Hello,

We run a crop-spraying contracting business with depots in several regions. We need a folding battery quadcopter for spraying fields and orchards, and expect to take 400 a year. Our own crews fly the machines and our own workshops pay for and carry out the repairs. A damaged part should come off with ordinary hand tools and leave its neighbours usable. We want a middle-priced machine: cost matters, but so do days lost in the season.

It must carry 62 L of liquid, 62 kg, and spray at least 18 L/min in total. The pilot must be able to change droplet size in flight without changing the flow. Fully loaded, it should hover for 7 minutes and be able to pull 1.5 times its own weight in a gust. It must report how much liquid is left, follow the ground, see obstacles ahead and behind, and hold its line by satellite.

It has to use our battery packs: 66.6 V, 30 Ah, 15 kg, 236 x 132 x 377 mm. Each has a guide slot down both narrow sides, a catch hole in one of them, and a 60 mm overhang at the back with two power blades and four signal pins that point down. They are changed at every landing, without tools.

Ready to fly with an empty tank, it may weigh 55 kg at most, because two people lift it into a van. Folded, it must fit in 1.6 x 0.95 m of floor and 1.0 m of height. Open, with the blades spread, it must stay inside a 3.5 m square pad. One person folds and unfolds it by hand, and it must refuse to start if an arm isn't locked.

It works outdoors in rain, dust and spray drift, is hosed down daily and travels on farm tracks. It must survive landing with a full tank at 0.5 m/s. The tank must drain completely and come out for cleaning.

Regards,
Fleet manager

The designer's answer:

**What the aircraft has to lift**

1. **Loads.** I budget 49 kg with the battery, so take-off is 111 kg. My tally of the pieces is heavier, about 56 kg, so I size the lift for 118 kg: 118 x 9.81 / 4 = 289 N per rotor. The worst arm load is full thrust in a gust, 490 N.

2. **Rotors of 1,219 mm.** Hover takes about 17.5 kW. Hover power rises as the diameter falls, so 1,016 mm rotors would need 17.5 x 1,219 / 1,016 = 21 kW and cut hover to 5.7 minutes. The motors stand 1,833 mm apart across and 1,690 mm along, which leaves 471 mm between rotor circles at the closest.

3. **Direct drive.** A rotor needs about 17 N·m in hover and 29 N·m at 490 N. The flat outrunner gives 18 N·m lasting and 37 N·m peak, so a gearbox would only add wear. Two sealed 6004 bearings carry the shaft. Air rises through windows in the mount and stator carrier.

**Folding into the van**

4. **Stepped arms.** Front arms fold back and rear arms fold forward. At one height they would have to lie side by side. Clearing a 154 mm motor guard past a 50 mm tube adds 102 mm per side, and the width grows from about 0.8 m to almost 1.0 m. So the front hinges sit at 512 mm and the rear at 629 mm, and the arms stack. All hinge pins lean 6° aft, which brings the four motors level when open.

5. **Arm tube.** This is a bought carbon tube, 50 x 46 mm. At the sleeve's end the moment is 490 N x 0.715 m = 350 N·m. With a section modulus of 3,480 mm³ that is 100 MPa. The tube's maker must give the limit.

6. **Hinge pin.** The moment at the pin is 490 x 0.9 = 441 N·m, or 6.6 kN at each fork plate. It acts 10 mm from the bush's centre. At the section hollowed by the closing screw's thread, the 12 mm pin sees 6,600 x 10.1 / 134 = about 500 MPa, so it is hardened 42CrMo4. Fatigue at that thread has yet to be worked out. Even a solid 8 mm pin would see about 1,330 MPa.

7. **Toggle latch.** A threaded collar needs several turns and looks the same when half tight. A lever and link press the sleeve onto the fork's stop wall and take out the play. Shut, the link's line passes 1.4 mm beyond the lever's pivot, so the link's own thrust presses the lever onto its catch. A sprung hook holds the tip, and a Hall switch there reads a magnet in the lever. An open latch then blocks arming.

**A frame that can be repaired**

8. **Bolted, not welded.** A welded frame would be scrapped by one bent corner. Two milled 7075 side members, two extruded cross members and a tie bar bolt together. Each M6 fork bolt passes through fork and side member into the cross member, and two dowels between fork and side member take the arm's twist off the bolts. The side members are open plates, so the closed cross members carry the frame's twist.

9. **Skids.** Each is a 28 x 1.5 mm 6061 tube hoop in two bolted sockets. Solid 10 mm metal runs from the skid bolts to each fork. The tube should bend before the frame, and it is the cheaper piece.

**Liquid**

10. **Tank.** At 400 a year a blow mould is hard to pay for, so the tank is rotationally moulded HDPE with a 3 mm wall. Four welded feet centre it on four 50 kg load cells, which weigh what is left. Two hand plungers lock it. Once those, two plugs and two hoses are pulled, it lifts out.

11. **Pumps.** Two 10 L/min units sit on one manifold under the tank. Its bottom cap holds the filter and drains the tank.

12. **Spinning discs.** A pressure nozzle ties droplet size to flow. A disc sets it by speed. At 16,000 rpm and 10 L/min, a 58 mm disc needs 0.167 kg/s x 1,676 rad/s x 0.029² m² = 0.24 N·m, against the motor's 0.3. The nozzles hang under the rear motors.

**Power and wiring**

13. **Battery.** The pack drops onto two tapered guides and a blade socket, and a spring plunger clicks in. Spraying when full draws about 280 A and a gust about 680 A, both estimates. The socket bears 400 A and 700 A. That is only 3% above the gust, so it must be sized again with the new motors. Motor current goes straight to four keyed plugs and crosses no circuit board.

14. **Leads.** They run inside cross members, forks and tubes. A loose twist in each tube gives the length that folding draws out. The two boards sit in gasketed boxes with IP67 sockets, and the outer covers are only fairings that drain.

15. **Bought units.** The main ones are the blades, tubes, motor kits, controllers, pumps, atomiser motors, flowmeter, load cells, radars, camera, antennas and flight controller.

**Making, at 400 aircraft a year**

- Side members, forks, levers and blade clamps: milled 7075, with inside corners that suit an end mill.
- Cross members, root sleeves and motor mounts: extruded 6061, then milled, because each keeps one section over most of its length.
- Decks, trays, brackets and belly plates: laser-cut and bent 5052, which needs no dedicated tools.
- Pins, bearing spacers, pillars and shafts: turned.
- Covers, guards, box tubs, catches and manifold: injection moulded, with draft.
- Foam and flat rubber seals: die-cut.

**Assembly and service**

1. Lay the long leads through the cross members and side-member pockets first, since their moulded plugs can't follow later. Bolt up the frame and forks.
2. Fit load cells, battery bay, skids and arm clips.
3. Bond tubes into sleeves and catches onto tubes. Hang the arms and set each latch by its link thread.
4. Clamp the motor mounts, with a dog-point screw setting the rotor's angle. Add guards, controllers, motors and nozzles.
5. Fit nose and tail decks with their boxes, plug in, then close the covers.
6. Lower in the finished tank, then fit blades and battery.

In service, two screws release a blade pair. One union nut releases a pump and two pins an arm, once their leads and hoses are freed.

**Check against the brief**

- 62 L: to be tested. I estimate 62.7 L to the brim, so there is almost no freeboard. The tank must grow to allow for slosh and moulding spread.
- 18 L/min: pumps are rated at 20 in total; delivery through the hoses is to be tested.
- Droplet size: set by disc speed; range to be tested.
- 7 minutes' hover: missed. 66.6 x 30 = 2.0 kWh, and at 17.5 kW that is 6.9 minutes to a flat pack, with no reserve. At 20 L/min the tank empties in 3.1 minutes. Larger rotors must bring it past 7 minutes with charge left to land. They need more torque, so their size has to be worked out with a stronger, heavier motor, and the longer blades must still fold clear of the tank.
- 1.5 times its weight: 4 x 490 / (118 x 9.81) = 1.7 by estimate; to be tested.
- 55 kg: missed by about 1 kg on my tally. Larger rotors, stronger motors, a larger tank, clamps and plugs add to that, probably more than the milled frame, forks and motor mounts can shed alone. Every part but the battery must be searched for weight, and those that bear load worked out again.
- Folded size: met, about 1.4 x 0.8 m and 0.89 m high over the filler cap, within 1.6 x 0.95 x 1.0 m.
- 3.5 m pad: met, 3.05 x 2.91 m, which leaves the rotors 0.45 m to grow in diameter.
- Battery: met for size and voltage, 236 x 132 x 377 mm and 66.6 V; it lifts out once the plunger is pulled. Whether the packs can give 280 A, and 680 A in a gust, must be asked of the buyer.
- Hand folding: needs no tools; the force to close a latch and the arming block are to be tested.
- Liquid left, ground, obstacles and position: sensors are fitted; performance to be tested.
- Landing at 0.5 m/s: to be tested. I expect the skids to bend at about 0.65 m/s.
- Rain, dust, drift, washing and farm tracks: to be tested. The battery socket's upward slots need a drain and a cover.
- Full draining: missed. The tank's floor and the ledges over its feet are level and hold puddles, so they must slope towards the outlet.
- Tank out for cleaning: met, by hand.
- Repairs that spare the neighbours: missed for bonded parts. A broken arm tube takes its sleeve and catch with it, and a broken nozzle stalk its hanger and housing. Bolted parts come off with hand tools, but an arm's leads have no plug at the hinge, which makes an arm slow to change. Sleeve and catch must clamp on the tube as the motor mount does, with a lock switch that pulls out, since its neck pins the catch. Screws and a seal must hold the stalk without glue, all with their grip tested. Folding draws the leads through the hinge, so their plugs must sit inside the motor guard and be slim enough for the arm to slide off over them.
- Cost: not costed. Parts and tools must be priced, and the buyer asked for a limit.

Not settled: hover torque is within 6% of the motor's lasting rating by estimate, and the stronger motor must widen that. Only friction holds the folded blades and nothing locks the rotors, so they need holders for the road. There is no stop button on the aircraft, so the battery's switch and the remote stop it. That switch lies between the rotors, so whoever changes packs carries a second remote, a wireless stop, and sets it before stepping in. The radio receiver pairs with both. On the ground, setting it stops the motors. The flight controller starts up blocked and arms only while it hears that the stop is released, so the motors then stay off, with the old pack still on or the new one switched on. The stop is released from outside the rotors, and in the air the flight controller ignores it. A fault in the flight controller itself would get past it, so the stop must also reach the motor controllers by a line of its own, which keeps standing motors from starting but can't stop turning ones, so that it is harmless in the air. Both the stop and the block are to be tested.

**Open points**

The model that follows doesn't have these yet, and all of them hold up its release:
- rotors and motors for the full hover
- the weight saving
- arms and nozzles that come apart
- a larger tank that drains fully
- the separate stop line, blade holders and battery socket changes

design.py (build123d, millimetres) builds the pieces and their assembly, and ends with product, the parts list, where each made piece names the folder of its shop programs. Its other words: bodies: what moves as one, the first standing still; joins: how the copies of a body hold; joints: a tree, each at 0 in the pose drawn; stops: copies that meet at the end of a range; loops: pins that close a linkage; springs: their two ends; cables: drawn only; order: each copy with the way it comes from, and how far; show: about six seconds of the product at work; yearly: how many are made in a year; spec: the ratings, loads, sizes and flows of such a product; drives: what moves each axis; tools: tool points with their payload; balances: it walks, flies, swims or balances. Part 1 of 5:

FILE: design.py
"""Folding 62 L spraying quadcopter. The nose points to -y, +x is the aircraft's left."""

import math
from collections import namedtuple
from functools import cache

from build123d import *


# ---------------------------------------------------------------- modelling aids

UP, DOWN, EAST, WEST, AFT, FORE = (0, 0, 1), (0, 0, -1), (1, 0, 0), (-1, 0, 0), (0, 1, 0), (0, -1, 0)
ADD, CUT, KEEP = Mode.ADD, Mode.SUBTRACT, Mode.INTERSECT
SIDES = (1, -1)
PITCH = {3: 0.5, 4: 0.7, 5: 0.8, 6: 1, 8: 1.25, 9.73: 0.907, 10: 1, 12: 1}  # 9.73 is G1/8; M10 and M12 are fine threads
CLEAR = {3: 3.4, 4: 4.5, 5: 5.5, 6: 6.6, 8: 9}
LEAD_IN = 0.5
DRILL_POINT = 140

# A hole from its mouth inward. Kinds: drill, flat (flat floor), ream, tap.
Bore = namedtuple("Bore", "at along d depth kind through", defaults=("drill", True))


def sin(degrees):
    return math.sin(math.radians(degrees))


def cos(degrees):
    return math.cos(math.radians(degrees))


def tan(degrees):
    return math.tan(math.radians(degrees))


def polar(radius, degrees):
    return radius * cos(degrees), radius * sin(degrees)


def turned(point, degrees, origin=(0, 0)):
    """A corner turned about zero, then moved to origin."""
    x, y, *radius = point
    return (origin[0] + x * cos(degrees) - y * sin(degrees), origin[1] + x * sin(degrees) + y * cos(degrees), *radius)


def across_x(half):
    return half + [(-x, y, *r) for x, y, *r in reversed(half) if x]


def across_y(half):
    return half + [(x, -y, *r) for x, y, *r in reversed(half) if y]


def oblong(x0, x1, y0, y1, radius=0):
    return [(x0, y0, radius), (x1, y0, radius), (x1, y1, radius), (x0, y1, radius)]


def anticlockwise(corners):
    area = sum(a[0] * b[1] - b[0] * a[1] for a, b in zip(corners, corners[1:] + corners[:1]))
    return corners if area > 0 else corners[::-1]


def outline(corners):
    """A face through corners (x, y); a third number rounds that corner."""
    corners = anticlockwise(list(corners))
    points = [Vector(c[0], c[1]) for c in corners]
    bends = []
    for k, (corner, point) in enumerate(zip(corners, points)):
        back, on = (points[k - 1] - point).normalized(), (points[(k + 1) % len(points)] - point).normalized()
        radius, half = corner[2] if len(corner) > 2 else 0, back.get_angle(on) / 2
        crown = point + (back + on).normalized() * (radius / sin(half) - radius) if radius else None
        bends.append((point + back * (radius / tan(half)), crown, point + on * (radius / tan(half))))
    edges = []
    for (start, crown, end), (following, _, _) in zip(bends, bends[1:] + bends[:1]):
        if crown is not None:
            edges.append(Edge.make_three_point_arc(start, crown, end))
        if (following - end).length > 1e-6:
            edges.append(Edge.make_line(end, following))
    return Face(Wire(edges))


def inset(corners, by):
    """The corners with every edge moved inward."""
    corners, moved = anticlockwise(list(corners)), []
    points = [Vector(c[0], c[1]) for c in corners]
    for k, (corner, point) in enumerate(zip(corners, points)):
        a, b = (point - points[k - 1]).normalized(), (points[(k + 1) % len(points)] - point).normalized()
        place = point + Vector(-a.Y - b.Y, a.X + b.X) * (by / (1 + a.dot(b)))
        radius = corner[2] if len(corner) > 2 else 0
        moved.append((place.X, place.Y, max(radius - math.copysign(1, a.cross(b).Z) * by, 0.5) if radius else 0))
    return moved


def pad(corners, start, end, plane=Plane.XY, mode=ADD):
    """Extrudes an outline between two levels of a plane."""
    return extrude(plane.offset(start) * outline(corners), end - start, dir=plane.z_dir, mode=mode)


def taper(corners, levels, plane=Plane.XY, mode=ADD):
    """Lofts an outline through levels (height, inset): drafted walls and bevels."""
    return loft([plane.offset(z) * outline(inset(corners, by)) for z, by in levels], ruled=True, mode=mode)


def spin(profile, at=Location(), mode=ADD):
    """Revolves a profile (radius, z) about the z axis of at."""
    return revolve(at * (Plane.XZ * outline(profile)), Axis.Z.located(at), mode=mode)


def post(d, start, end, at=Location(), mode=ADD):
    return spin([(0, start), (d / 2, start), (d / 2, end), (0, end)], at, mode)


def facing(point, direction):
    return Plane(Vector(point), z_dir=Vector(direction)).location


def drilled_depth(hole):
    """A blind thread has its tap drill three pitches deeper."""
    return hole.depth + (3 * PITCH[hole.d] if hole.kind == "tap" and not hole.through else 0)


def drill(holes):
    for hole in holes:
        r, depth = hole.d / 2, hole.depth + 0.2 * hole.through
        profile = [(0, -0.2), (r, -0.2), (r, depth)]
        if hole.kind == "ream":
            profile[1:2] = [(r + LEAD_IN, -0.2), (r + LEAD_IN, 0), (r, LEAD_IN)]
        if hole.kind == "tap" and not hole.through:
            r, depth = r - PITCH[hole.d] / 2, drilled_depth(hole)
            profile += [(r, hole.depth), (r, depth)]
        point = 0 if hole.through or hole.kind == "flat" else r / tan(DRILL_POINT / 2)
        spin(profile + [(0, depth + point)], facing(hole.at, hole.along), CUT)


def seat(hole, lift=0):
    """Where a screw's head bears, lift above the mouth of its hole."""
    return facing(Vector(hole.at) - Vector(hole.along) * lift, -Vector(hole.along))


def thread(male, d, pitch, start, end):
    return {"male": male, "d": d, "pitch": pitch, "from": list(start), "to": list(end)}


def tapped(holes):
    return [thread(False, h.d, PITCH[h.d], Vector(h.at), Vector(h.at) + Vector(h.along) * h.depth) for h in holes if h.kind == "tap"]


# Bent sheet: a panel has holes (x, y, d), windows and flaps. A flap hangs on the edge from start to end, with its
# parent on the right; its own x runs along that edge and its y away from the bend. Its inside radius is given in thicknesses.
Panel = namedtuple("Panel", "corners holes windows flaps", defaults=((), (), ()))
Flap = namedtuple("Flap", "start end angle panel radius", defaults=(1,))
CLINCH = {3: (4.2, 6.3, 1.5), 4: (5.4, 7.9, 2)}  # self-clinching nuts: shank, body, height


def bend_frames(plane, flap, t):
    """The planes at which a bend begins and ends, and its axis."""
    start, end = plane.from_local_coords(flap.start), plane.from_local_coords(flap.end)
    root = Plane(start, x_dir=end - start, z_dir=plane.z_dir)
    axis = Axis(start + plane.z_dir * t * (1 + flap.radius if flap.angle > 0 else -flap.radius), root.x_dir)
    tip = axis.position + (start - axis.position).rotate(axis, flap.angle)
    return root, Plane(tip, x_dir=root.x_dir, z_dir=root.z_dir.rotate(axis, flap.angle)), axis


def flap_plane(plane, panel, t, *numbers):
    for k in numbers:
        plane, panel = bend_frames(plane, panel.flaps[k], t)[1], panel.flaps[k].panel
    return plane


def fold(panel, t, plane=Plane.XY):
    pad(panel.corners, 0, t, plane)
    for x, y, d in panel.holes:
        post(d, -0.1, t + 0.1, plane.location * Pos(x, y), CUT)
    for window in panel.windows:
        pad(window, -0.1, t + 0.1, plane, CUT)
    for flap in panel.flaps:
        root, leaf, axis = bend_frames(plane, flap, t)
        edge = root * (Plane.XZ * outline(oblong(0, math.dist(flap.start, flap.end), 0, t)))
        revolve(edge, axis if flap.angle > 0 else -axis, abs(flap.angle))
        fold(flap.panel, t, leaf)


def flap_onto(plane, wall, t, near, width, panel):
    """A flap whose outer face lies on wall, whose normal points outward; its bend is centred beside the point near."""
    normal = plane.to_local_coords(plane.origin + wall.z_dir)
    out = Vector(normal.X, normal.Y)
    gap = (wall.origin - plane.from_local_coords((*near, 2 * t))).dot(wall.z_dir) - 2 * t
    middle, along = Vector(near) + out * (gap / out.dot(out)), Vector(out.Y, -out.X).normalized() * (width / 2)
    return Flap(tuple(middle - along)[:2], tuple(middle + along)[:2], 180 - math.degrees(math.acos(normal.Z)), panel)


def on_sheet(plane, holes, level, over=False):
    """Places at the holes of a panel, level above its underside; over turns them upside down."""
    return [plane.location * Pos(x, y, level) * Rot(180 * over, 0, 0) for x, y, *_ in holes]


# ---------------------------------------------------------------- skeleton

HINGE_X, HINGE_Y = 213, 285
HINGE_Z = {-1: 512, 1: 629}  # front, rear
HINGE_TILT = 6  # all hinge pins lean aft, which levels the four motors
ARM_ANGLE, ARM_LENGTH, ARM_OFFSET, ARM_FOLD = 36, 900, 42, 126
TUBE_D, TUBE_WALL = 50, 2
ROTOR_D = 1219  # 48 inches
CORNERS = {"front left": (1, -1), "front right": (-1, -1), "rear left": (1, 1), "rear right": (-1, 1)}
HINGE_UP = Vector(0, sin(HINGE_TILT), cos(HINGE_TILT))


def arm_frame(side, end):
    """At the hinge pin: x along the arm, y the way it folds."""
    hinge = Plane((side * HINGE_X, end * HINGE_Y, HINGE_Z[end]), x_dir=(side, 0, 0), z_dir=HINGE_UP * (-side * end))
    return hinge.location * Rot(0, 0, -ARM_ANGLE)


def pod_frame(arm):
    """On the tube under the motor: x outward, z the rotor's axis."""
    along = Plane(arm).x_dir
    return Plane((arm * Pos(ARM_LENGTH, -ARM_OFFSET)).position, x_dir=along, z_dir=Vector(UP) - along * along.Z).location


ARMS = [arm_frame(*corner) for corner in CORNERS.values()]
PODS = [pod_frame(arm) for arm in ARMS]
HANDS = [side * end for side, end in CORNERS.values()]  # 1: the rotor turns anticlockwise from above

# ---------------------------------------------------------------- centre frame

SIDE_X, SIDE_T, SIDE_WEB = 142, 10, 1.5
SIDE_FACE = SIDE_X + SIDE_T
BOLT_SHIFT, BOLT_Y, BOLT_Z = 14, 27, 24  # fork bolts: centre of the pattern from the pin, half pitches
FORK_BOLTS = [turned((a * BOLT_Y, b * BOLT_Z), -HINGE_TILT) for a in SIDES for b in SIDES]
FORK_DOWEL, DOWEL_D, DOWEL_L = 25, 8, 16  # two dowels take the arm's twist off the bolts
CROSS_AT = {end: turned((end * BOLT_SHIFT, 0), -HINGE_TILT, (end * HINGE_Y, HINGE_Z[end])) for end in SIDES}
CABLE_WAY = 34  # a nylon bush lines it

SKID_D, SKID_WALL, SKID_BEND, SKID_X, SKID_LEAN = 28, 1.5, 56, 249, 10.4
SKID_PATH = [(-381, 140), (-342, 14), (-230, 14), (-115, 101), (233, 101), (362, 14), (482, 14), (482, 282)]  # y, z
LEG_RAKE = {-1: 18, 1: 25.5}
SOCKET_Z = {-1: 425, 1: 545}
SOCKET_HALF, SOCKET_W, SOCKET_EAR, SOCKET_DEPTH = 28, 17.5, 10, 49
SOCKET_BOLT = (-15, 29)  # along the leg, beside it
SOCKET_LEVELS = {-1: (0, 43), 1: (-22, 22)}  # its faces, from the side member's outer face


def skid_point(y, z):
    return Vector(SKID_X - (z - SKID_D / 2) * tan(SKID_LEAN), y, z)


def leg_point(end, z):
    knee = SKID_PATH[0 if end < 0 else -1]
    return skid_point(knee[0] - end * (z - knee[1]) * tan(LEG_RAKE[end]), z)


def by_socket(end, *corner):
    """A corner (down the leg, beside it) as y and z on the side member."""
    return turned(corner, end * LEG_RAKE[end] - 90, (leg_point(end, SOCKET_Z[end]).Y, SOCKET_Z[end]))


CELL_SEATS = [(-185, 576), (36, 612)]  # front end of each load cell
CELL_L, CELL_H, CELL_SCREWS, CELL_BUTTON = 56, 13, (7, 22), 48
TIE_AT, TIE_D = (117, 603), 12
TRAY_BOLTS = [(140, 533), (220, 567)]
PLUNGER_AT = (-35, 578)
CLIP_AT = {-1: (206, -1), 1: (265, 1)}  # distance of each arm clip from its hinge, and whether its foot is below (1) or above (-1) the tube
CLIP_DROP, CLIP_SCREW = 68, 9


def by_clip(end, along, up):
    reach, way = CLIP_AT[end]
    return turned((along - end * reach, up * way), -HINGE_TILT, (end * HINGE_Y, HINGE_Z[end]))


SIDE_OUTLINE = [
    (-345, 478, 6), (-331, 420, 10), (-256, 398, 10), (-200, 455, 20), (-30, 478, 40), (100, 500, 30), (200, 554, 30), (270, 556, 20),
    by_socket(1, -3, -42, 6), by_socket(1, -3, -18.5, 2), by_socket(1, -29, -18.5, 5.5), by_socket(1, -29, 18.5, 5.5),
    by_socket(1, -3, 18.5, 2), by_socket(1, -3, 42, 6), by_socket(1, -34, 42, 6), (345, 662, 6), (235, 672, 20), (105, 612, 20),
    (25, 612, 20), (-95, 576, 20), (-205, 576, 10), (-250, 552, 20), (-338, 558, 6)]
SIDE_POCKET = [  # lightens the member and carries the front motors' leads
    (-296, 501, 7), (-256, 501, 7), (-256, 484, 7), (-204, 464, 10), (-30, 486, 30), (97, 508, 20), (124, 523, 7), (130, 543, 7), (152, 543, 7), (198, 562, 20), (212, 577, 7),
    (256, 577, 7), (256, 615, 7), (296, 615, 7), (296, 640, 7), (256, 640, 7), (256, 662, 7), (236, 664, 15), (134, 617, 7), (127, 593, 7), (106, 593, 7), (100, 604, 7), (70, 604, 7),
    (64, 596, 7), (35, 596, 7), (29, 581, 7), (-8, 583, 7), (-28, 566, 10), (-50, 566, 7), (-58, 550, 7), (-88, 552, 7), (-94, 568, 7), (-151, 568, 7), (-157, 560, 7), (-184, 560, 7),
    (-203, 568, 10), (-256, 541, 7), (-256, 526, 7), (-296, 526, 7)]
SIDE_RELIEFS = [[(-296, 476, 6.5), (-296, 420, 6.5), (-272, 414, 6.5), (-272, 444, 6.5), (-236, 444, 6.5), (-222, 460, 6.5), (-262, 476, 6.5)],
                [(262, 590, 6.5), (262, 566, 6.5), (304, 548, 6.5), (322, 590, 6.5)], [(340, 656, 6.5), (340, 590, 6.5), (371, 590, 6.5)]]  # solid metal runs from each skid up to its fork


def side_hole(point, d, kind="drill"):
    return Bore((*point[:2], SIDE_T), DOWN, d, SIDE_T, kind)


SIDE_HOLES = (
    [side_hole((y + a, z + b), CLEAR[6]) for y, z in CROSS_AT.values() for a, b in FORK_BOLTS] + [side_hole(TIE_AT, CLEAR[6])]
    + [side_hole(turned((0, s * FORK_DOWEL), -HINGE_TILT, centre), DOWEL_D, "ream") for centre in CROSS_AT.values() for s in SIDES]
    + [side_hole(p, 6, "tap") for p in TRAY_BOLTS] + [side_hole(PLUNGER_AT, 10, "tap")]
    + [side_hole(by_socket(end, SOCKET_BOLT[0], s * SOCKET_BOLT[1]), 8, "tap") for end in SIDES for s in SIDES]
    + [side_hole(by_clip(end, s * CLIP_SCREW, -CLIP_DROP), 4, "tap") for end in SIDES for s in SIDES])
SIDE_EDGE_HOLES = [Bore((y + s, z, SIDE_T / 2), FORE, 4, 10, "tap", False) for y, z in CELL_SEATS for s in CELL_SCREWS]


@cache
def make_side_member_left():
    with BuildPart() as member:
        pad(SIDE_OUTLINE, 0, SIDE_T)
        pad(SIDE_POCKET, 0, SIDE_T - SIDE_WEB, mode=CUT)
        for relief in SIDE_RELIEFS:
            pad(relief, 0, SIDE_T - SIDE_WEB, mode=CUT)
        for centre in CROSS_AT.values():
            post(CABLE_WAY, 0, SIDE_T, Pos(*centre), CUT)
        drill(SIDE_HOLES + SIDE_EDGE_HOLES)
    return member.part


def make_side_member_right():
    with BuildPart() as member:
        add(mirror(make_side_member_left(), Plane.XY, mode=Mode.PRIVATE))
    return member.part


# One extrusion serves at both ends
CROSS_W, CROSS_H = 36, 33
CROSS_THIN, CROSS_THICK = 2, 4  # the cross members bear all of the frame's twist, so the two walls with openings are thicker
CROSS_SECTION = oblong(-CROSS_W, CROSS_W, -CROSS_H, CROSS_H, 2)
CROSS_VOID = [turned(c, a) for a, wall, next_wall in ((0, CROSS_THIN, CROSS_THICK), (180, CROSS_THICK, CROSS_THIN)) for c in [
    (19.5, wall - CROSS_H, 1.5), (19.5, -21.5, 4), (CROSS_W - wall, -21.5, 1.5), (CROSS_W - wall, 16, 1.5), (24.5, 16, 4), (24.5, CROSS_H - next_wall, 1.5)]]
CROSS_WINDOW, WINDOW_X = oblong(-22, 22, -14, 14, 8), 66  # three in the outer wall and a hatch, each with an edge trim where leads pass
CROSS_WINDOWS = [Plane((k * WINDOW_X, -CROSS_W, 0), x_dir=EAST, z_dir=FORE) for k in (-1, 0, 1)]
CROSS_HATCH = Plane.XY.offset(CROSS_H)
DECK_SCREWS, BRACKET_SCREWS = ([(s * x, z) for s in SIDES for z in (26, -22)] for x in (104, 32))
BULKHEAD_SCREWS = [(s * x, -25) for s in SIDES for x in (52, 114)]
SOCKET_SCREWS = [(s * 36, y) for s in SIDES for y in (25, -29)]
CROSS_END_HOLES = [Bore((s * SIDE_X, a, b), (-s, 0, 0), 6, 16, "tap", False) for s in SIDES for a, b in FORK_BOLTS]
CROSS_HOLES = (
    [Bore((x, -CROSS_W, z), AFT, 4, 8, "tap", False) for x, z in DECK_SCREWS + BRACKET_SCREWS]
    + [Bore((x, y, CROSS_H), DOWN, 4, 8, "tap", False) for x, y in BULKHEAD_SCREWS]
    + [Bore((x, y, -CROSS_H), UP, 4, 8, "tap", False) for x, y in SOCKET_SCREWS])


def make_cross_member():
    with BuildPart() as member:
        pad(CROSS_SECTION, -SIDE_X, SIDE_X, Plane.YZ)
        pad(CROSS_VOID, -SIDE_X, SIDE_X, Plane.YZ, CUT)
        for wall in CROSS_WINDOWS + [CROSS_HATCH]:
            pad(CROSS_WINDOW, -CROSS_THICK - 2, 0, wall, CUT)
        drill(CROSS_END_HOLES + CROSS_HOLES)
    return member.part


TIE_HOLES = [Bore((0, 0, s * SIDE_X), (0, 0, -s), 6, 15, "tap", False) for s in SIDES]


def make_tie_bar():
    with BuildPart() as bar:
        post(TIE_D, -SIDE_X, SIDE_X)
        drill(TIE_HOLES)
    return bar.part


# ---------------------------------------------------------------- landing gear

SKID_FRAME = Pos(SKID_X, 0, SKID_D / 2) * Rot(0, -SKID_LEAN, 0)


def leg_direction(end):
    return (leg_point(end, SOCKET_Z[end]) - leg_point(end, 0)).normalized()


def skid_corners():
    """The hoop's centre line in its own plane; each end stands on the floor of its socket."""
    tops = [leg_point(end, SOCKET_Z[end]) + leg_direction(end) * (SOCKET_DEPTH - SOCKET_HALF) for end in (-1, 1)]
    return [Plane(SKID_FRAME).to_local_coords(p) for p in [tops[0], *(skid_point(*p) for p in SKID_PATH), tops[1]]]


def make_skid_hoop():
    with BuildPart() as hoop:
        with BuildLine(Plane.YZ) as path:
            FilletPolyline(*[(p.Y, p.Z) for p in skid_corners()], radius=SKID_BEND)
        with BuildSketch(Plane(path.wire() @ 0, z_dir=path.wire() % 0)):
            Circle(SKID_D / 2)
            Circle(SKID_D / 2 - SKID_WALL, mode=CUT)
        sweep(path=path.wire())
    return hoop.part


SOCKET_EARS = across_y([(-SOCKET_HALF, 38, 5), (-6, 38, 8), (10, SOCKET_W, 8), (SOCKET_HALF, SOCKET_W, 5)])
SOCKET_BODY = oblong(-SOCKET_HALF, SOCKET_HALF, -SOCKET_W, SOCKET_W, 5)
SOCKET_BOLTS = [Bore((SOCKET_BOLT[0], s * SOCKET_BOLT[1], SOCKET_EAR), DOWN, CLEAR[8], SOCKET_EAR) for s in SIDES]
SOCKET_SET, SOCKET_BEVEL = 12, 2


def socket_frame(side, end):
    y, z = by_socket(end, 0, 0)
    return Plane((side * SIDE_FACE, y, z), x_dir=(0, end * sin(LEG_RAKE[end]), -cos(LEG_RAKE[end])), z_dir=(side, 0, 0))


def socket_holes(end):
    """The leaning bore, the set screw that holds the leg in it, and the height at which its tip bears."""
    frame, top = socket_frame(1, end), SOCKET_LEVELS[end][1]
    centre = frame.to_local_coords(leg_point(end, SOCKET_Z[end]))
    way = frame.to_local_coords(frame.origin + leg_direction(end))
    tip = centre.Z + SOCKET_SET * way.Z / way.X - SKID_D / 2 / way.X + 2.4 * way.Z / way.X
    return (Bore(tuple(centre - way * (SOCKET_HALF + 4)), tuple(way), SKID_D + 0.2, SOCKET_DEPTH + 4, "flat", False),
            Bore((SOCKET_SET, 0, top), DOWN, 6, round(top - tip + 3), "tap"), tip)


def skid_socket(end):
    low, top = SOCKET_LEVELS[end]
    with BuildPart() as socket:
        pad(SOCKET_BODY, low, top)
        chamfer(socket.faces().sort_by(Axis.Z)[-1].edges(), SOCKET_BEVEL)
        pad(SOCKET_EARS, 0, SOCKET_EAR)
        drill(SOCKET_BOLTS + list(socket_holes(end)[:2]))
    return socket.part


def make_skid_socket_front():
    return skid_socket(-1)


def make_skid_socket_rear():
    return skid_socket(1)


# ---------------------------------------------------------------- arm hinge and toggle latch (in the arm's frame)

FORK_H, FORK_GAP, FORK_WALL, FORK_WALL_END = 37, 30.2, 5, 92  # half height, half gap
STOP_Y = -72
FORK_BACK, FORK_SEAT = SIDE_FACE - HINGE_X, 7
# Shut, the lever has gone past dead centre and lies on its catch: the link's thrust passes 1.4 mm outside the pivot and presses it there.
LATCH_LUG, LATCH_THROW, LATCH_OVER, LATCH_CRANK = (132, -86), 20, 3.5, 160
LATCH_PIVOT = turned((-LATCH_THROW, 0), -LATCH_OVER, LATCH_LUG)
LATCH_KNEE = (LATCH_PIVOT[0] + LATCH_CRANK, LATCH_PIVOT[1])
LINK_LENGTH = math.dist(LATCH_LUG, LATCH_KNEE)
LINK_ANGLE = math.degrees(math.atan2(LATCH_KNEE[1] - LATCH_LUG[1], LATCH_KNEE[0] - LATCH_LUG[0]))
# The knee opens steadily from the shut lever to the folded arm. At dead centre the sleeve and its stop give a little, in degrees.
FOLDED_SPAN, STOP_GIVE = math.dist(turned(LATCH_LUG, ARM_FOLD), LATCH_PIVOT), 0.04
KNEE_FOLDED = math.ceil(-100 * (LINK_ANGLE + math.degrees(math.acos((LATCH_CRANK ** 2 + LINK_LENGTH ** 2 - FOLDED_SPAN ** 2) / (2 * LATCH_CRANK * LINK_LENGTH))))) / 100
HINGE_PIN_D, LATCH_PIN_D, TRUNNION_D, PIN_PLAY = 12, 8, 10, 0.04
FORK_HEEL = (STOP_Y - FORK_WALL - FORK_BACK * sin(ARM_ANGLE)) / cos(ARM_ANGLE)
FORK_OUTLINE = [turned((FORK_BACK, FORK_HEEL, 1), ARM_ANGLE), (84, STOP_Y - FORK_WALL, 11), (99, -99, 6), (126, -99, 6), (126, -40, 6), (18, 18, 16), (-10, 18, 16),
                turned((FORK_BACK + FORK_SEAT + 3, 23, 11), ARM_ANGLE), turned((FORK_BACK, 23, 1), ARM_ANGLE)]
FORK_WINDOWS = [[(-2, -22, 5.5), (-2, -63, 5.5), (48, -63, 5.5), (12, -22, 5.5)], [(20, 4, 5.5), (24, -22, 5.5), (59, -60, 5.5), (72, -23, 5.5)],
                [(68, -63, 5.5), (117, -63, 5.5), (117, -45, 5.5), (81, -26, 5.5)]]
FORK_POCKET, FORK_SLOT = -38, -15  # where the pocket over the bolts and the slot along the stop begin
FORK_CORNER = 10.5


def fork_point(out, y, z=0):
    return (*turned((FORK_BACK + out, y - BOLT_SHIFT), ARM_ANGLE), z)


FORK_OUT = (*polar(1, ARM_ANGLE), 0)
FORK_FLOOR = Plane(fork_point(FORK_SEAT, 0), x_dir=(*polar(1, ARM_ANGLE + 90), 0), z_dir=FORK_OUT)
FORK_BACK_HOLES = [Bore(fork_point(0, a * BOLT_Y, b * BOLT_Z), FORK_OUT, CLEAR[6], FORK_SEAT) for a in SIDES for b in SIDES] + [Bore(fork_point(0, 0), FORK_OUT, CABLE_WAY, FORK_SEAT)]
FORK_DOWEL_HOLE = Bore(fork_point(0, 0, -FORK_DOWEL), FORK_OUT, DOWEL_D, FORK_SEAT, "ream")
FORK_DOWEL_SLOT = oblong(-DOWEL_D / 2 - 0.01, DOWEL_D / 2 + 0.01, FORK_DOWEL - 4.6, FORK_DOWEL + 4.6, DOWEL_D / 2)  # the second dowel has room along the line of the two
FORK_PIN_HOLES = [Bore((0, 0, FORK_H), DOWN, HINGE_PIN_D, 2 * FORK_H, "ream"), Bore((*LATCH_PIVOT, FORK_H), DOWN, LATCH_PIN_D, 2 * FORK_H, "ream")]
FORK_LEAD_INS = [hole._replace(at=(*hole.at[:2], -FORK_H), along=UP) for hole in FORK_PIN_HOLES]  # either face may be on top


def make_hinge_fork():
    with BuildPart() as fork:
        pad(FORK_OUTLINE, -FORK_H, FORK_H)
        pad(oblong(FORK_POCKET, 80, -FORK_GAP, FORK_GAP, FORK_CORNER), 0, 150, FORK_FLOOR, CUT)
        pad(oblong(FORK_SLOT, 160, -FORK_GAP, FORK_GAP, FORK_CORNER), -40, -STOP_Y, Plane.XZ, CUT)
        pad(oblong(FORK_WALL_END, 160, -FORK_GAP, FORK_GAP, FORK_CORNER), 0, 110, Plane.XZ, CUT)
        for window in FORK_WINDOWS:
            pad(window, FORK_GAP - 4, FORK_H, mode=CUT)
            pad(window, -FORK_H, 4 - FORK_GAP, mode=CUT)
        pad(FORK_DOWEL_SLOT, -FORK_SEAT - 0.1, 0.1, FORK_FLOOR, CUT)
        drill(FORK_BACK_HOLES + FORK_PIN_HOLES + FORK_LEAD_INS + [FORK_DOWEL_HOLE])
    return fork.part


SLEEVE_R, SLEEVE_FLAT, SLEEVE_L, SLEEVE_STEP, SLEEVE_VOID = 28, 12.5, 185, 146, 47.5
SLEEVE_EAR, SLEEVE_EAR_END, LUG_GAP, LUG_FLOOR = 12, 45, 5, -77
TUBE_START, TUBE_SEAT = 75, TUBE_D + 0.1
BUSH_D, BUSH_PROUD = 14, 1.5  # wrapped bush 12 x 14 x 12, whose end holds the spacer in place
SLEEVE_BACK, SLEEVE_FRONT = -ARM_OFFSET - SLEEVE_R, -ARM_OFFSET + SLEEVE_R
SLEEVE_SECTION = across_y([(15, SLEEVE_R), (-ARM_OFFSET - SLEEVE_FLAT, SLEEVE_R), (SLEEVE_BACK, SLEEVE_FLAT), (-96, SLEEVE_FLAT)])
SLEEVE_PLAN = [(0, STOP_Y), (92, STOP_Y, 1), (97, SLEEVE_BACK, 8), (123.5, SLEEVE_BACK, 6.5), (123.5, -94.5, 8), (140.5, -94.5, 8), (140.5, SLEEVE_BACK, 6.5),
               (SLEEVE_L, SLEEVE_BACK), (SLEEVE_L, SLEEVE_FRONT), (38, SLEEVE_FRONT, 8), (10, 14, 13), (-14, 14, 13), (-14, -8, 8), (0, -18, 6.5)]
SLEEVE_AXIS = Pos(0, -ARM_OFFSET) * Rot(0, 90, 0)
SLEEVE_BEVEL = (SLEEVE_R + SLEEVE_FLAT) * cos(45)
SLEEVE_PIN_HOLES = [Bore((0, 0, SLEEVE_R), DOWN, BUSH_D, 2 * SLEEVE_R, "ream"), Bore((*LATCH_LUG, SLEEVE_FLAT), DOWN, TRUNNION_D, 2 * SLEEVE_FLAT, "ream")]
SLEEVE_SCREW = Bore((LATCH_LUG[0], LUG_FLOOR, 0), AFT, 5, 11, "tap")  # it pins the tube, and the trunnion over its head keeps it in


def make_root_sleeve():
    with BuildPart() as sleeve:
        pad(SLEEVE_SECTION, -20, SLEEVE_STEP + 6, Plane.YZ)
        pad(SLEEVE_PLAN, -SLEEVE_R, SLEEVE_R, mode=KEEP)
        for s in SIDES:
            pad(oblong(SLEEVE_EAR_END, SLEEVE_L, -30, 30), SLEEVE_BEVEL, 50, Plane((0, -ARM_OFFSET, 0), x_dir=EAST, z_dir=(0, 1, s)), CUT)
        pad(oblong(SLEEVE_STEP + 2, SLEEVE_L, -100, 20), -40, 40, mode=CUT)
        post(2 * SLEEVE_R - 0.6, SLEEVE_STEP, SLEEVE_L, SLEEVE_AXIS)
        pad(oblong(-20, SLEEVE_EAR_END, SLEEVE_FRONT, 20), SLEEVE_EAR - SLEEVE_R, SLEEVE_R - SLEEVE_EAR, mode=CUT)
        pad(oblong(110, SLEEVE_STEP, -100, LUG_FLOOR), -LUG_GAP, LUG_GAP, mode=CUT)
        post(SLEEVE_VOID, -20, TUBE_START, SLEEVE_AXIS, CUT)
        spin([(0, TUBE_START), (TUBE_SEAT / 2, TUBE_START), (TUBE_SEAT / 2, SLEEVE_L - LEAD_IN), (TUBE_SEAT / 2 + LEAD_IN, SLEEVE_L), (0, SLEEVE_L)], SLEEVE_AXIS, CUT)
        drill(SLEEVE_PIN_HOLES + [SLEEVE_SCREW])
    return sleeve.part


SPACER_T = 2
HINGE_SPACER = (28, BUSH_D + 0.2, SPACER_T)


def ring(outside, bore, height):
    with BuildPart() as piece:
        spin(oblong(bore / 2, outside / 2, 0, height))
    return piece.part


def make_hinge_spacer():
    return ring(*HINGE_SPACER)


PIN_L, PIN_HEAD = 2 * FORK_H, 3
HINGE_PIN_TAP, LATCH_PIN_TAP = Bore((0, 0, -PIN_L), UP, 8, 15, "tap", False), Bore((0, 0, -PIN_L), UP, 5, 12, "tap", False)
PIN_KEYS, KEY_DEPTH = {HINGE_PIN_D: 6, LATCH_PIN_D: 4}, 5  # a key holds the pin while its screw is turned


def key_pilot(d):
    return Bore((0, 0, PIN_HEAD), DOWN, PIN_KEYS[d] + 0.1, KEY_DEPTH + 1, "drill", False)


def pin_profile(d, stock=0):
    r, head = (d - PIN_PLAY) / 2, d / 2 + 3
    return [(0, -PIN_L), (r - LEAD_IN, -PIN_L), (r + stock, LEAD_IN + stock - PIN_L), (r + stock, 0), (head, 0), (head, PIN_HEAD - LEAD_IN), (head - LEAD_IN, PIN_HEAD), (0, PIN_HEAD)]


def headed_pin(d, tap):
    with BuildPart() as pin:
        spin(pin_profile(d))
        drill([tap, key_pilot(d)])
        hexagon(PIN_KEYS[d], PIN_HEAD - KEY_DEPTH, PIN_HEAD, mode=CUT)
    return pin.part


def make_hinge_pin():
    return headed_pin(HINGE_PIN_D, HINGE_PIN_TAP)


def make_latch_pin():
    return headed_pin(LATCH_PIN_D, LATCH_PIN_TAP)


LEVER_IN, LEVER_T, LEVER_KNUCKLE, LEVER_H, LEVER_LUG, LEVER_SLOT = 11, 3, 7, FORK_GAP - 0.2, 9, (173, 197, 3.2)
LEVER_OUTLINE = across_y([(-LEVER_KNUCKLE, LEVER_H, 2), (LEVER_KNUCKLE + 4, LEVER_H, 2), (22, 27, 10), (188, 18, 6), (205, 7, 4)])
RIB_IN, RIB_OUT, RIB_CORNER = SLEEVE_FLAT + 0.5, SLEEVE_FLAT + 3, 4.2  # two ribs straddle the link and carry the toggle's pull
LEVER_RIB = [(0, RIB_IN), (LATCH_CRANK - LEVER_LUG, RIB_IN, RIB_CORNER), (LATCH_CRANK - LEVER_LUG, RIB_IN - 5),
             (LATCH_CRANK, RIB_IN - 5), (LATCH_CRANK, RIB_OUT), (LEVER_KNUCKLE, RIB_OUT, RIB_CORNER), (LEVER_KNUCKLE, RIB_OUT + 6), (0, RIB_OUT + 6)]
LEVER_HOLES = [Bore((0, 0, LEVER_H), DOWN, LATCH_PIN_D, 2 * LEVER_H, "ream"), Bore((LATCH_CRANK, 0, RIB_OUT), DOWN, TRUNNION_D, 2 * RIB_OUT, "ream")]
SWITCH_X, SWITCH_Z, SWITCH_D, SWITCH_NECK, LOCK_MAGNET = 298, 8.5, 8, 5, (6, 2)  # the lock switch reads a magnet in the lever's tip
LEVER_MAGNET = Bore((SWITCH_X - LATCH_PIVOT[0], -LEVER_IN, SWITCH_Z), FORE, LOCK_MAGNET[0] + 0.1, LOCK_MAGNET[1] + 0.1, "flat", False)


def make_latch_lever():
    with BuildPart() as lever:
        pad(LEVER_OUTLINE, LEVER_IN, LEVER_IN + LEVER_T, Plane.XZ)
        for s in SIDES:
            pad(oblong(-LEVER_KNUCKLE, LEVER_KNUCKLE, s * RIB_IN, s * LEVER_H, 2), -LEVER_KNUCKLE, LEVER_IN, Plane.XZ)
            pad(oblong(LATCH_CRANK - LEVER_LUG, LATCH_CRANK + LEVER_LUG, s * LUG_GAP, s * RIB_OUT, 2), -LEVER_LUG, LEVER_IN, Plane.XZ)
            pad([(x, s * z, *corner) for x, z, *corner in LEVER_RIB], 0, LEVER_IN, Plane.XZ)
        start, end, half = LEVER_SLOT
        pad(oblong(start, end, -half, half, half), LEVER_IN, LEVER_IN + LEVER_T, Plane.XZ, CUT)
        drill(LEVER_HOLES + [LEVER_MAGNET])
    return lever.part


TRUNNION_FLAT, TRUNNION_END = 3.5, 11  # short enough to pass the lever's ribs wherever it has slid
TRUNNION_PROFILE = across_y([(0, TRUNNION_END), (TRUNNION_D / 2 - LEAD_IN, TRUNNION_END), ((TRUNNION_D - PIN_PLAY) / 2, TRUNNION_END - LEAD_IN)])
TRUNNION_HOLES = {"arm": Bore((TRUNNION_FLAT, 0, 0), WEST, 5, 2 * TRUNNION_FLAT, "tap"), "lever": Bore((TRUNNION_FLAT, 0, 0), WEST, CLEAR[5], 2 * TRUNNION_FLAT)}


def trunnion(hole):
    with BuildPart() as pin:
        spin(TRUNNION_PROFILE)
        for s in SIDES:
            pad(oblong(s * TRUNNION_FLAT, s * TRUNNION_D, -TRUNNION_D, TRUNNION_D), -LUG_GAP, LUG_GAP, mode=CUT)
        drill([hole])
    return pin.part


def make_arm_trunnion():
    return trunnion(TRUNNION_HOLES["arm"])


def make_lever_trunnion():
    return trunnion(TRUNNION_HOLES["lever"])


LINK_HEX, LINK_TIP, LINK_SHOULDER, LINK_END = 8, -4.5, 8, round(LINK_LENGTH - TRUNNION_FLAT, 2)  # its thread sets the toggle's preload
LINK_TAP = Bore((0, 0, LINK_END), DOWN, 5, 12, "tap", False)


def hex_rod(across, tip, shoulder, tap, relief=None):
    """Hexagon bar with a stud at one end and a tapped hole of the same size in the other."""
    with BuildPart() as rod:
        with BuildSketch(Plane.XY.offset(shoulder)):
            RegularPolygon(across / 2, 6, major_radius=False)
        extrude(amount=tap.at[2] - shoulder)
        post(tap.d, tip, shoulder)
        if relief:
            neck, width = relief
            spin(oblong(neck / 2, tap.d / 2, shoulder - width, shoulder), mode=CUT)
        drill([tap])
    return rod.part


def make_latch_link():
    return hex_rod(LINK_HEX, LINK_TIP, LINK_SHOULDER, LINK_TAP)


# The catch is the lever's stop, and carries the safety hook and the lock switch. Its x points away from the tube, its z along it
CATCH_X, CATCH_W, CATCH_WALL, CATCH_DRAFT, CATCH_SIDE, CATCH_SLOT = 305, 28, 2.5, 0.15, 15, 1.8
CATCH_FRAME = Plane((CATCH_X, -ARM_OFFSET, 0), x_dir=FORE, z_dir=EAST).location
CATCH_R, CATCH_FACE = TUBE_SEAT / 2 + CATCH_WALL, LEVER_IN - LATCH_PIVOT[1] - ARM_OFFSET
CATCH_CELL = [(27.3, CATCH_SLOT + CATCH_WALL, 1), (CATCH_FACE - CATCH_WALL, CATCH_SLOT + CATCH_WALL, 1), (CATCH_FACE - CATCH_WALL, CATCH_SIDE - 2.2, 1), (24.5, CATCH_SIDE - 2.2, 1)]
HOOK_PIVOT, HOOK_PIN, HOOK_T, HOOK_SWING = (311.5, -74), (3, 30), 3, 10
SPRING_D, SPRING_WIRE, SPRING_COILS, SPRING_FREE, SPRING_L, SPRING_FLOOR = 5, 0.6, 8, 15.5, 11, 27  # 7.5 N; a thumb opens the hook with 5 N
SWITCH_FLOOR = 26
CATCH_PIN_HOLE = Bore((-HOOK_PIVOT[1] - ARM_OFFSET, CATCH_SIDE, HOOK_PIVOT[0] - CATCH_X), FORE, HOOK_PIN[0], 2 * CATCH_SIDE)
CATCH_HOLES = [Bore((CATCH_FACE, y, SWITCH_X - CATCH_X), WEST, d, CATCH_FACE - floor, "flat", False)
               for y, d, floor in ((0, SPRING_D + 0.5, SPRING_FLOOR), (-SWITCH_Z, SWITCH_D + 0.1, SWITCH_FLOOR), (-SWITCH_Z, SWITCH_NECK + 0.1, 20))]


def catch_moulding():
    half, r = CATCH_W / 2, TUBE_SEAT / 2
    outside, inside = ([(-half, way * CATCH_DRAFT), (0, 0), (half, way * CATCH_DRAFT)] for way in SIDES)
    with BuildPart() as catch:
        spin([(0, -half), *((CATCH_R - by, z) for z, by in outside), (0, half)])
        taper(oblong(15, CATCH_FACE, -CATCH_SIDE, CATCH_SIDE, 2), outside)
        taper(oblong(CATCH_R, CATCH_FACE + 5, -CATCH_SLOT, CATCH_SLOT), inside, mode=CUT)
        for s in SIDES:
            taper([(x, s * y, corner) for x, y, corner in CATCH_CELL], inside, mode=CUT)
        spin([(0, -half), *((r - by, z) for z, by in inside), (0, half)], mode=CUT)
    return catch.part


def make_latch_catch():
    return drilled(catch_moulding(), CATCH_HOLES + [CATCH_PIN_HOLE])


# From its pivot: the heel and the toe that end its swing, the arm over the spring, the ramp, and the nose that reaches 3 mm over the lever.
HOOK_ARM, HOOK_NOSE = -HOOK_PIVOT[1] - ARM_OFFSET - SPRING_FLOOR - SPRING_L, round(LATCH_PIVOT[1] - LEVER_IN - LEVER_T - HOOK_PIVOT[1] - 0.3, 1)
HOOK_OUTLINE = [(5.5, 4.5), (3.5, 4.5), (-7, 3.2), (-8, HOOK_ARM, 1), (-17, HOOK_ARM, 0.5), (-17, HOOK_ARM - 4, 1), (-8, HOOK_ARM - 5, 2), (-8, HOOK_NOSE - 7, 1.5), (-4, HOOK_NOSE - 7, 1),
                (0.5, HOOK_NOSE - 1, 0.5), (0.5, HOOK_NOSE), (-3.1, HOOK_NOSE), (-3.1, -12, 4), (5.5, -3, 3)]
HOOK_EYE = HOOK_PIN[0] + 0.2


def make_safety_hook():
    with BuildPart() as hook:
        pad(HOOK_OUTLINE, 0, HOOK_T)
        post(HOOK_EYE, 0, HOOK_T, mode=CUT)
    return hook.part


def make_hook_spring():
    return ring(SPRING_D, SPRING_D - 2 * SPRING_WIRE, SPRING_L)


CLIP_W, CLIP_WALL, CLIP_MOUTH, CLIP_BACK = 40, 7, 38, 32
CLIP_T, CLIP_FOOT, CLIP_BEND, CLIP_RADIUS = 5, 16, 70, 1.25  # the bracket is the folding arm's end stop


def make_arm_clip():
    """Hard polyurethane, 72 Shore D; it lets the folded tube go at about 90 N."""
    with BuildPart() as clip:
        post(TUBE_D + 2 * CLIP_WALL, -CLIP_W / 2, CLIP_W / 2)
        pad(oblong(-CLIP_BACK, -20, -12, 12), -CLIP_W / 2, CLIP_W / 2)
        post(TUBE_D, -CLIP_W / 2, CLIP_W / 2, mode=CUT)
        pad(across_y([(0, CLIP_MOUTH / 2), (16, CLIP_MOUTH / 2), (20, CLIP_MOUTH / 2 + 2.5), (20, 40), (40, 40)]), -CLIP_W / 2, CLIP_W / 2, mode=CUT)
    return clip.part


CLIP_REACH = HINGE_X + ARM_OFFSET - CLIP_BACK - CLIP_T - SIDE_FACE
CLIP_SLOPE = (CLIP_REACH - (2 * CLIP_RADIUS + 1) * CLIP_T * (1 - cos(CLIP_BEND))) / sin(CLIP_BEND)
CLIP_HOLES = [(s * CLIP_SCREW, 0, CLEAR[4]) for s in SIDES]
CLIP_PAD = Panel([(0, 0), (CLIP_W, 0), (CLIP_W, 30, 3), (0, 30, 3)])
CLIP_LEG = Panel(oblong(0, CLIP_W, 0, CLIP_SLOPE), (), (), [Flap((0, CLIP_SLOPE), (CLIP_W, CLIP_SLOPE), -CLIP_BEND, CLIP_PAD, CLIP_RADIUS)])
CLIP_BRACKET = Panel(across_x([(CLIP_W / 2, -7.5, 3), (CLIP_W / 2, CLIP_FOOT)]), CLIP_HOLES, (), [
    Flap((-CLIP_W / 2, CLIP_FOOT), (CLIP_W / 2, CLIP_FOOT), CLIP_BEND, CLIP_LEG, CLIP_RADIUS)])


def make_clip_bracket():
    with BuildPart() as bracket:
        fold(CLIP_BRACKET, CLIP_T)
    return bracket.part


# ---------------------------------------------------------------- motor pod (in the pod's frame)

MOUNT_START, MOUNT_CLAMP_END, MOUNT_END, MOUNT_W = -119, -52, 44, 44
MOUNT_LOW, MOUNT_TOP, MOUNT_LUG, MOUNT_SLIT = 24, 30, 9, 1.5
GUARD_W, GUARD_NECK_W, GUARD_LOW, GUARD_WALL, GUARD_BEVEL, GUARD_DRAFT, GUARD_NECK = 77, 48, -41, 2.5, 6, 2.2, -32
EAR_END, EAR_H, EAR_GAP = -109, 4, 0.16  # two ears on the collar take the screws in the guard's neck
EAR_REACH = GUARD_NECK_W + GUARD_LOW * tan(GUARD_DRAFT) - GUARD_WALL - EAR_GAP
EAR_HOLES = [Bore(((MOUNT_START + EAR_END) / 2, s * EAR_REACH, 0), (0, -s * cos(GUARD_DRAFT), -sin(GUARD_DRAFT)), 4, 8, "tap", False) for s in SIDES]
TUBE_END = -56
BEARING_BORE, BEARING_D, BEARING_W, BEARING_SPLIT = 20, 42, 12, 27  # 6004, sealed, with C3 play
BEARING_Z = (28, 64)
MOUNT_SECTION = across_x([(MOUNT_W, MOUNT_TOP), (MOUNT_W, MOUNT_LOW), (18, MOUNT_LOW, 2), (SLEEVE_R, SLEEVE_FLAT, 12), (SLEEVE_R, -SLEEVE_FLAT, 12),
                          (SLEEVE_FLAT, -SLEEVE_R, 3), (MOUNT_LUG, -SLEEVE_R, 1), (MOUNT_LUG, -39, 1)])
MOUNT_PLAN = across_y([(MOUNT_START, 36, 3), (EAR_END, 36, 1), (EAR_END, 29, 3.2), (-86, 29, 3.2), (-86, 36, 1), (-64, 36, 8), (-50, MOUNT_W, 8), (MOUNT_END, MOUNT_W, 6)])
MOUNT_EARS, MOUNT_AXIS = oblong(-EAR_REACH, EAR_REACH, -EAR_H, EAR_H, 1), Rot(0, 90, 0)
MOUNT_HUB, MOUNT_THROUGH = 34, MOUNT_LOW - 0.5
MOUNT_UNDERSIDE = [(MOUNT_CLAMP_END, -50), (MOUNT_CLAMP_END, 2, 10.5), (16, MOUNT_LOW, 10.5), (60, MOUNT_LOW), (60, -50)]  # the collar's walls run on under the plate as two ribs
MOUNT_RIB_GAP = oblong(-48, 70, -14, 14, 10.5)
MOTOR_SCREWS = [polar(33, 90 * k) for k in range(4)]
AIR_WAY, MOUNT_WAY_R, CARRIER_WAY_R = (25, 5.5, 5.5), 39, 41  # cooling air rises through mount and carrier: inner radius, half a spoke, corner; outer radii
CLOCK_SCREW, CLOCK_DOG = Bore((-97.5, 0, MOUNT_TOP), DOWN, 6, 7, "tap"), (4, 3.25)  # its dog point enters the tube, and the controller keeps it in
GUARD_SCREWS = [(a * 37, b * 37) for a in SIDES for b in SIDES]
ESC_SCREWS = [(x, s * 30) for x in (-114, -81) for s in SIDES]
PILLARS = [(x, s * 39) for x in (-22, 27) for s in SIDES]  # they carry the nozzle under a rear motor
ESC_INPUTS, ESC_PHASES, ESC_LEAD_Y = (-105, -99, -94, -90), (-104.5, -98, -91.5), 32.6  # the leads leave the controller through the notches
MOUNT_TOP_HOLES = [Bore((*p, MOUNT_TOP), DOWN, CLEAR[5], MOUNT_TOP - MOUNT_LOW) for p in MOTOR_SCREWS] + [
    Bore((*p, MOUNT_TOP), DOWN, 4, MOUNT_TOP - MOUNT_LOW, "tap") for p in GUARD_SCREWS + ESC_SCREWS + PILLARS] + [CLOCK_SCREW]
CLAMP_SCREWS = [Bore((x, MOUNT_LUG, -33.5), FORE, CLEAR[5], MOUNT_LUG - MOUNT_SLIT) for x in (-105, -68)]
CLAMP_THREADS = [Bore((h.at[0], -MOUNT_LUG, h.at[2]), AFT, 5, MOUNT_LUG - MOUNT_SLIT, "tap") for h in CLAMP_SCREWS]


def air_ways(outer, start, end):
    inner, spoke, corner = AIR_WAY
    with BuildSketch(Plane.XY.offset(start)) as windows:
        Circle(outer)
        Circle(inner, mode=CUT)
        for angle in (0, 90):
            Rectangle(100, 2 * spoke, rotation=angle, mode=CUT)
        fillet(windows.vertices(), corner)
    extrude(windows.sketch, end - start, mode=CUT)


def make_motor_mount():
    with BuildPart() as mount:
        pad(MOUNT_SECTION, MOUNT_START, MOUNT_END, Plane.YZ)
        pad(MOUNT_UNDERSIDE, -50, 50, Plane.XZ, CUT)
        pad(MOUNT_RIB_GAP, 0, MOUNT_LOW, mode=CUT)
        pad(MOUNT_PLAN, -50, MOUNT_TOP, mode=KEEP)
        pad(MOUNT_EARS, MOUNT_START, EAR_END, Plane.YZ)
        post(SLEEVE_VOID, MOUNT_START, MOUNT_END, MOUNT_AXIS, CUT)
        spin([(0, MOUNT_START), (TUBE_SEAT / 2 + LEAD_IN, MOUNT_START), (TUBE_SEAT / 2, MOUNT_START + LEAD_IN), (TUBE_SEAT / 2, TUBE_END), (0, TUBE_END)], MOUNT_AXIS, CUT)
        pad(oblong(MOUNT_START, MOUNT_END, -MOUNT_SLIT, MOUNT_SLIT), -50, 0, mode=CUT)
        post(BEARING_D + 0.1, BEARING_Z[0] - 0.1, MOUNT_TOP, mode=CUT)  # the lower bearing pilots the motor
        post(MOUNT_HUB, MOUNT_THROUGH, MOUNT_TOP, mode=CUT)
        air_ways(MOUNT_WAY_R, MOUNT_THROUGH, MOUNT_TOP)
        drill(MOUNT_TOP_HOLES + CLAMP_SCREWS + CLAMP_THREADS + EAR_HOLES)
    return mount.part

STATOR_D, STATOR_BORE, STATOR_Z, STATOR_H, STATOR_SLOTS = 128, 90, 42, 30, 36
CARRIER_TOP, STATOR_SEAT, BEARING_SEAT = 79, STATOR_BORE + 0.09, BEARING_D - 0.015  # stator and bearings go on and in with retaining compound
CARRIER_OUTSIDE = [(44, MOUNT_TOP), (44, 37), (47.5, 39), (47.5, STATOR_Z), (STATOR_SEAT / 2, STATOR_Z), (STATOR_SEAT / 2, STATOR_Z + STATOR_H - 1),
                   (STATOR_BORE / 2 - 0.5, STATOR_Z + STATOR_H), (24.5, STATOR_Z + STATOR_H), (24.5, CARRIER_TOP)]
CARRIER_INSIDE = [(BEARING_SEAT / 2 + LEAD_IN, MOUNT_TOP), (BEARING_SEAT / 2, MOUNT_TOP + LEAD_IN), (BEARING_SEAT / 2, BEARING_Z[1] + BEARING_W), (18.5, BEARING_Z[1] + BEARING_W), (18.5, CARRIER_TOP)]
CARRIER_HOLES = [Bore((*p, MOUNT_TOP), UP, 5, 12, "tap", False) for p in MOTOR_SCREWS]


def make_stator_carrier():
    with BuildPart() as carrier:
        spin(CARRIER_OUTSIDE + CARRIER_INSIDE[::-1])
        air_ways(CARRIER_WAY_R, MOUNT_TOP, CARRIER_TOP)
        drill(CARRIER_HOLES)
    return carrier.part


SPACER_L = BEARING_Z[1] - BEARING_Z[0] - BEARING_W
INNER_SPACER, OUTER_SPACER = (25, BEARING_BORE + 0.2), (BEARING_D - 0.2, 38)


def make_inner_spacer():
    return ring(*INNER_SPACER, SPACER_L)


def make_outer_spacer():
    return ring(*OUTER_SPACER, SPACER_L)


BELL_D, BELL_LOW, BELL_TOP, BELL_T, BELL_SEAT = 140, 35, 91, 3.5, 73
MAGNET_D, MAGNET_H, AIR_GAP = 136.9, 32, 0.6
VENTS, VENT_H, VENT_Z, VENT_CUTTER, VENT_REACH = 16, 7, 82, 25, 76  # a T-slot cutter comes in to this radius for each vent
SHAFT_FLANGE, SHAFT_TOP, SHAFT_END = (23.5, BELL_TOP - BELL_T - 6), 95, BEARING_Z[0] + 0.5
SHAFT_PROFILE = [(0, SHAFT_END), (9.5, SHAFT_END), (10.005, SHAFT_END + 1), (10.005, BEARING_Z[1] + BEARING_W), (12.5, BEARING_Z[1] + BEARING_W), (12.5, SHAFT_FLANGE[1], 1), SHAFT_FLANGE,
                 (SHAFT_FLANGE[0], BELL_TOP - BELL_T), (9.98, BELL_TOP - BELL_T), (9.98, SHAFT_TOP - LEAD_IN), (9.5, SHAFT_TOP), (0, SHAFT_TOP)]
HUB_SCREWS = [(a * 13, b * 13) for a in SIDES for b in SIDES]
SHAFT_TAP, SHAFT_HOLLOW = Bore((0, 0, SHAFT_END), UP, 8, 18, "tap", False), Bore((0, 0, SHAFT_TOP), DOWN, 14, 38, "drill", False)
SHAFT_HOLES = [Bore((*p, BELL_TOP - BELL_T), DOWN, 5, 6, "tap") for p in HUB_SCREWS]


def make_rotor_shaft():
    with BuildPart() as shaft:
        spin(SHAFT_PROFILE)
        drill([SHAFT_TAP, SHAFT_HOLLOW] + SHAFT_HOLES)
    return shaft.part


END_CAP = (26, CLEAR[8], 4)  # carries the thrust into the lower bearing


def make_shaft_end_cap():
    return ring(*END_CAP)


BELL_OUTSIDE = [(BELL_D / 2, BELL_LOW), (BELL_D / 2, BELL_TOP - 2.5), (BELL_D / 2 - 2.5, BELL_TOP)]
BELL_INSIDE = [(MAGNET_D / 2 + 0.05 + LEAD_IN, BELL_LOW), (MAGNET_D / 2 + 0.05, BELL_LOW + LEAD_IN), (MAGNET_D / 2 + 0.05, BELL_SEAT), (BELL_D / 2 - 3, BELL_SEAT),
               (BELL_D / 2 - 3, BELL_TOP - BELL_T, 1), (BEARING_BORE / 2, BELL_TOP - BELL_T), (BEARING_BORE / 2, BELL_TOP)]
BELL_HOLES = [Bore((*p, BELL_TOP), DOWN, CLEAR[5], BELL_T) for p in HUB_SCREWS]


def make_motor_bell():
    with BuildPart() as bell:
        spin(BELL_OUTSIDE + BELL_INSIDE[::-1])
        with BuildSketch(Plane.XY.offset(VENT_Z - VENT_H / 2)):
            with PolarLocations(VENT_REACH, VENTS):
                Circle(VENT_CUTTER / 2)
        extrude(amount=VENT_H, mode=CUT)
        drill(BELL_HOLES)
    return bell.part


PIVOT, POST_D, EYE_D, ROOT_T, WASHER_T, CLAMP_T, BRIDGE_T = 50, 16, 38, 10, 1, 6, 7
CLAMP_TOP = BELL_TOP + CLAMP_T
BLADE_Z = CLAMP_TOP + WASHER_T + ROOT_T / 2
# The screws draw the bridge hard onto the posts. A disc spring in it presses on each root with 670 N, which gives 3.7 N m of drag.
STACK_TOP, BLADE_PLAY, POST_PLAY, BRIDGE_RECESS = CLAMP_TOP + 2 * WASHER_T + ROOT_T, 0.1, 0.04, 3
BRIDGE_Z = STACK_TOP + BLADE_PLAY
POST_TOP = BRIDGE_Z + BRIDGE_RECESS
DRAG_SPRING, DRAG_SEAT, DRAG_PRESS = (31.5, 16.3, 0.8), (32, 1.1), 0.2  # DIN 2093 C, 1.85 high when free; its recess
CLAMP_PLAN = across_x(across_y([(0, 22), (19, 22, 6), (28, 13, 6), (40, 19, 12), (PIVOT + 19, 19, 18)])[1:-1])
CLAMP_PILOT = SHAFT_TOP + 0.3  # blind, so that it closes the hollow shaft
CLAMP_HOLES = [Bore((*p, CLAMP_TOP), DOWN, CLEAR[5], CLAMP_T) for p in HUB_SCREWS] + [
    Bore((s * PIVOT, 0, POST_TOP), DOWN, 8, POST_TOP - BELL_TOP, "tap") for s in SIDES]


def make_blade_clamp():
    with BuildPart() as clamp:
        pad(CLAMP_PLAN, BELL_TOP, CLAMP_TOP)
        for s in SIDES:
            r = (POST_D - POST_PLAY) / 2
            spin([(0, CLAMP_TOP), (r, CLAMP_TOP), (r, POST_TOP - LEAD_IN), (r - LEAD_IN, POST_TOP), (0, POST_TOP)], Pos(s * PIVOT, 0), ADD)
        spin([(0, BELL_TOP), (BEARING_BORE / 2 + LEAD_IN, BELL_TOP), (BEARING_BORE / 2, BELL_TOP + LEAD_IN), (BEARING_BORE / 2, CLAMP_PILOT), (0, CLAMP_PILOT)], mode=CUT)
        drill(CLAMP_HOLES)
    return clamp.part


BRIDGE_PLAN = across_x(across_y([(26, 10, 8), (38, 19, 12), (PIVOT + 19, 19, 18)]))
BRIDGE_RIB = across_x(across_y([(30, 8, 6), (PIVOT, 16, 5), (PIVOT + 17, 7, 4)]))
BRIDGE_LEDGE, BRIDGE_SEAT_D = 3.5, POST_D + 0.05
BRIDGE_HOLES = [Bore((s * PIVOT, 0, BRIDGE_T), DOWN, CLEAR[8], BRIDGE_T) for s in SIDES]


def make_clamp_bridge():
    with BuildPart() as bridge:
        pad(BRIDGE_PLAN, 0, BRIDGE_LEDGE)
        pad(BRIDGE_RIB, BRIDGE_LEDGE, BRIDGE_T)
        for s in SIDES:
            post(BRIDGE_SEAT_D, 0, BRIDGE_RECESS, Pos(s * PIVOT, 0), CUT)
            post(DRAG_SEAT[0], 0, DRAG_SEAT[1], Pos(s * PIVOT, 0), CUT)
        drill(BRIDGE_HOLES)
    return bridge.part


BLADE_WASHER = (36, POST_D + 0.3, WASHER_T)


def make_blade_washer():
    return ring(*BLADE_WASHER)


GUARD_PLAN = across_y([(75, 39, 12), (38, GUARD_W, 12), (-30, GUARD_W, 12), (-84, GUARD_NECK_W, 12), (-131, GUARD_NECK_W, 10)])
GUARD_TOP = MOUNT_TOP + GUARD_WALL
GUARD_SHOULDER = GUARD_TOP - GUARD_BEVEL
GUARD_LEAN = (GUARD_SHOULDER - GUARD_LOW) * tan(GUARD_DRAFT)
GUARD_WINDOW = oblong(-119.5, -75.5, -36.5, 36.5, 3)
GUARD_VENTS = [[turned(c, angle) for c in oblong(49.5, 61.5, -20, 20, 5)] for angle in (0, 90, 180, 270)]
BELLY_T = 1.5
GUARD_RIBS = [(x, s * y, s * angle) for x, y, angle in ((71, 27, 0), (-22, GUARD_W - 4, 90)) for s in SIDES]
GUARD_SIDES = [Plane((0, s * GUARD_W, GUARD_LOW), x_dir=EAST, z_dir=(0, s * cos(GUARD_DRAFT), sin(GUARD_DRAFT))) for s in SIDES]
BELLY_FRAME = Plane.XY.offset(GUARD_LOW)
BELLY_NUT = [(12, 41, CLINCH[4][0])]
BELLY_TAB = Panel([(0, 0), (24, 0), (24, 50, 5), (0, 50, 5)], BELLY_NUT)
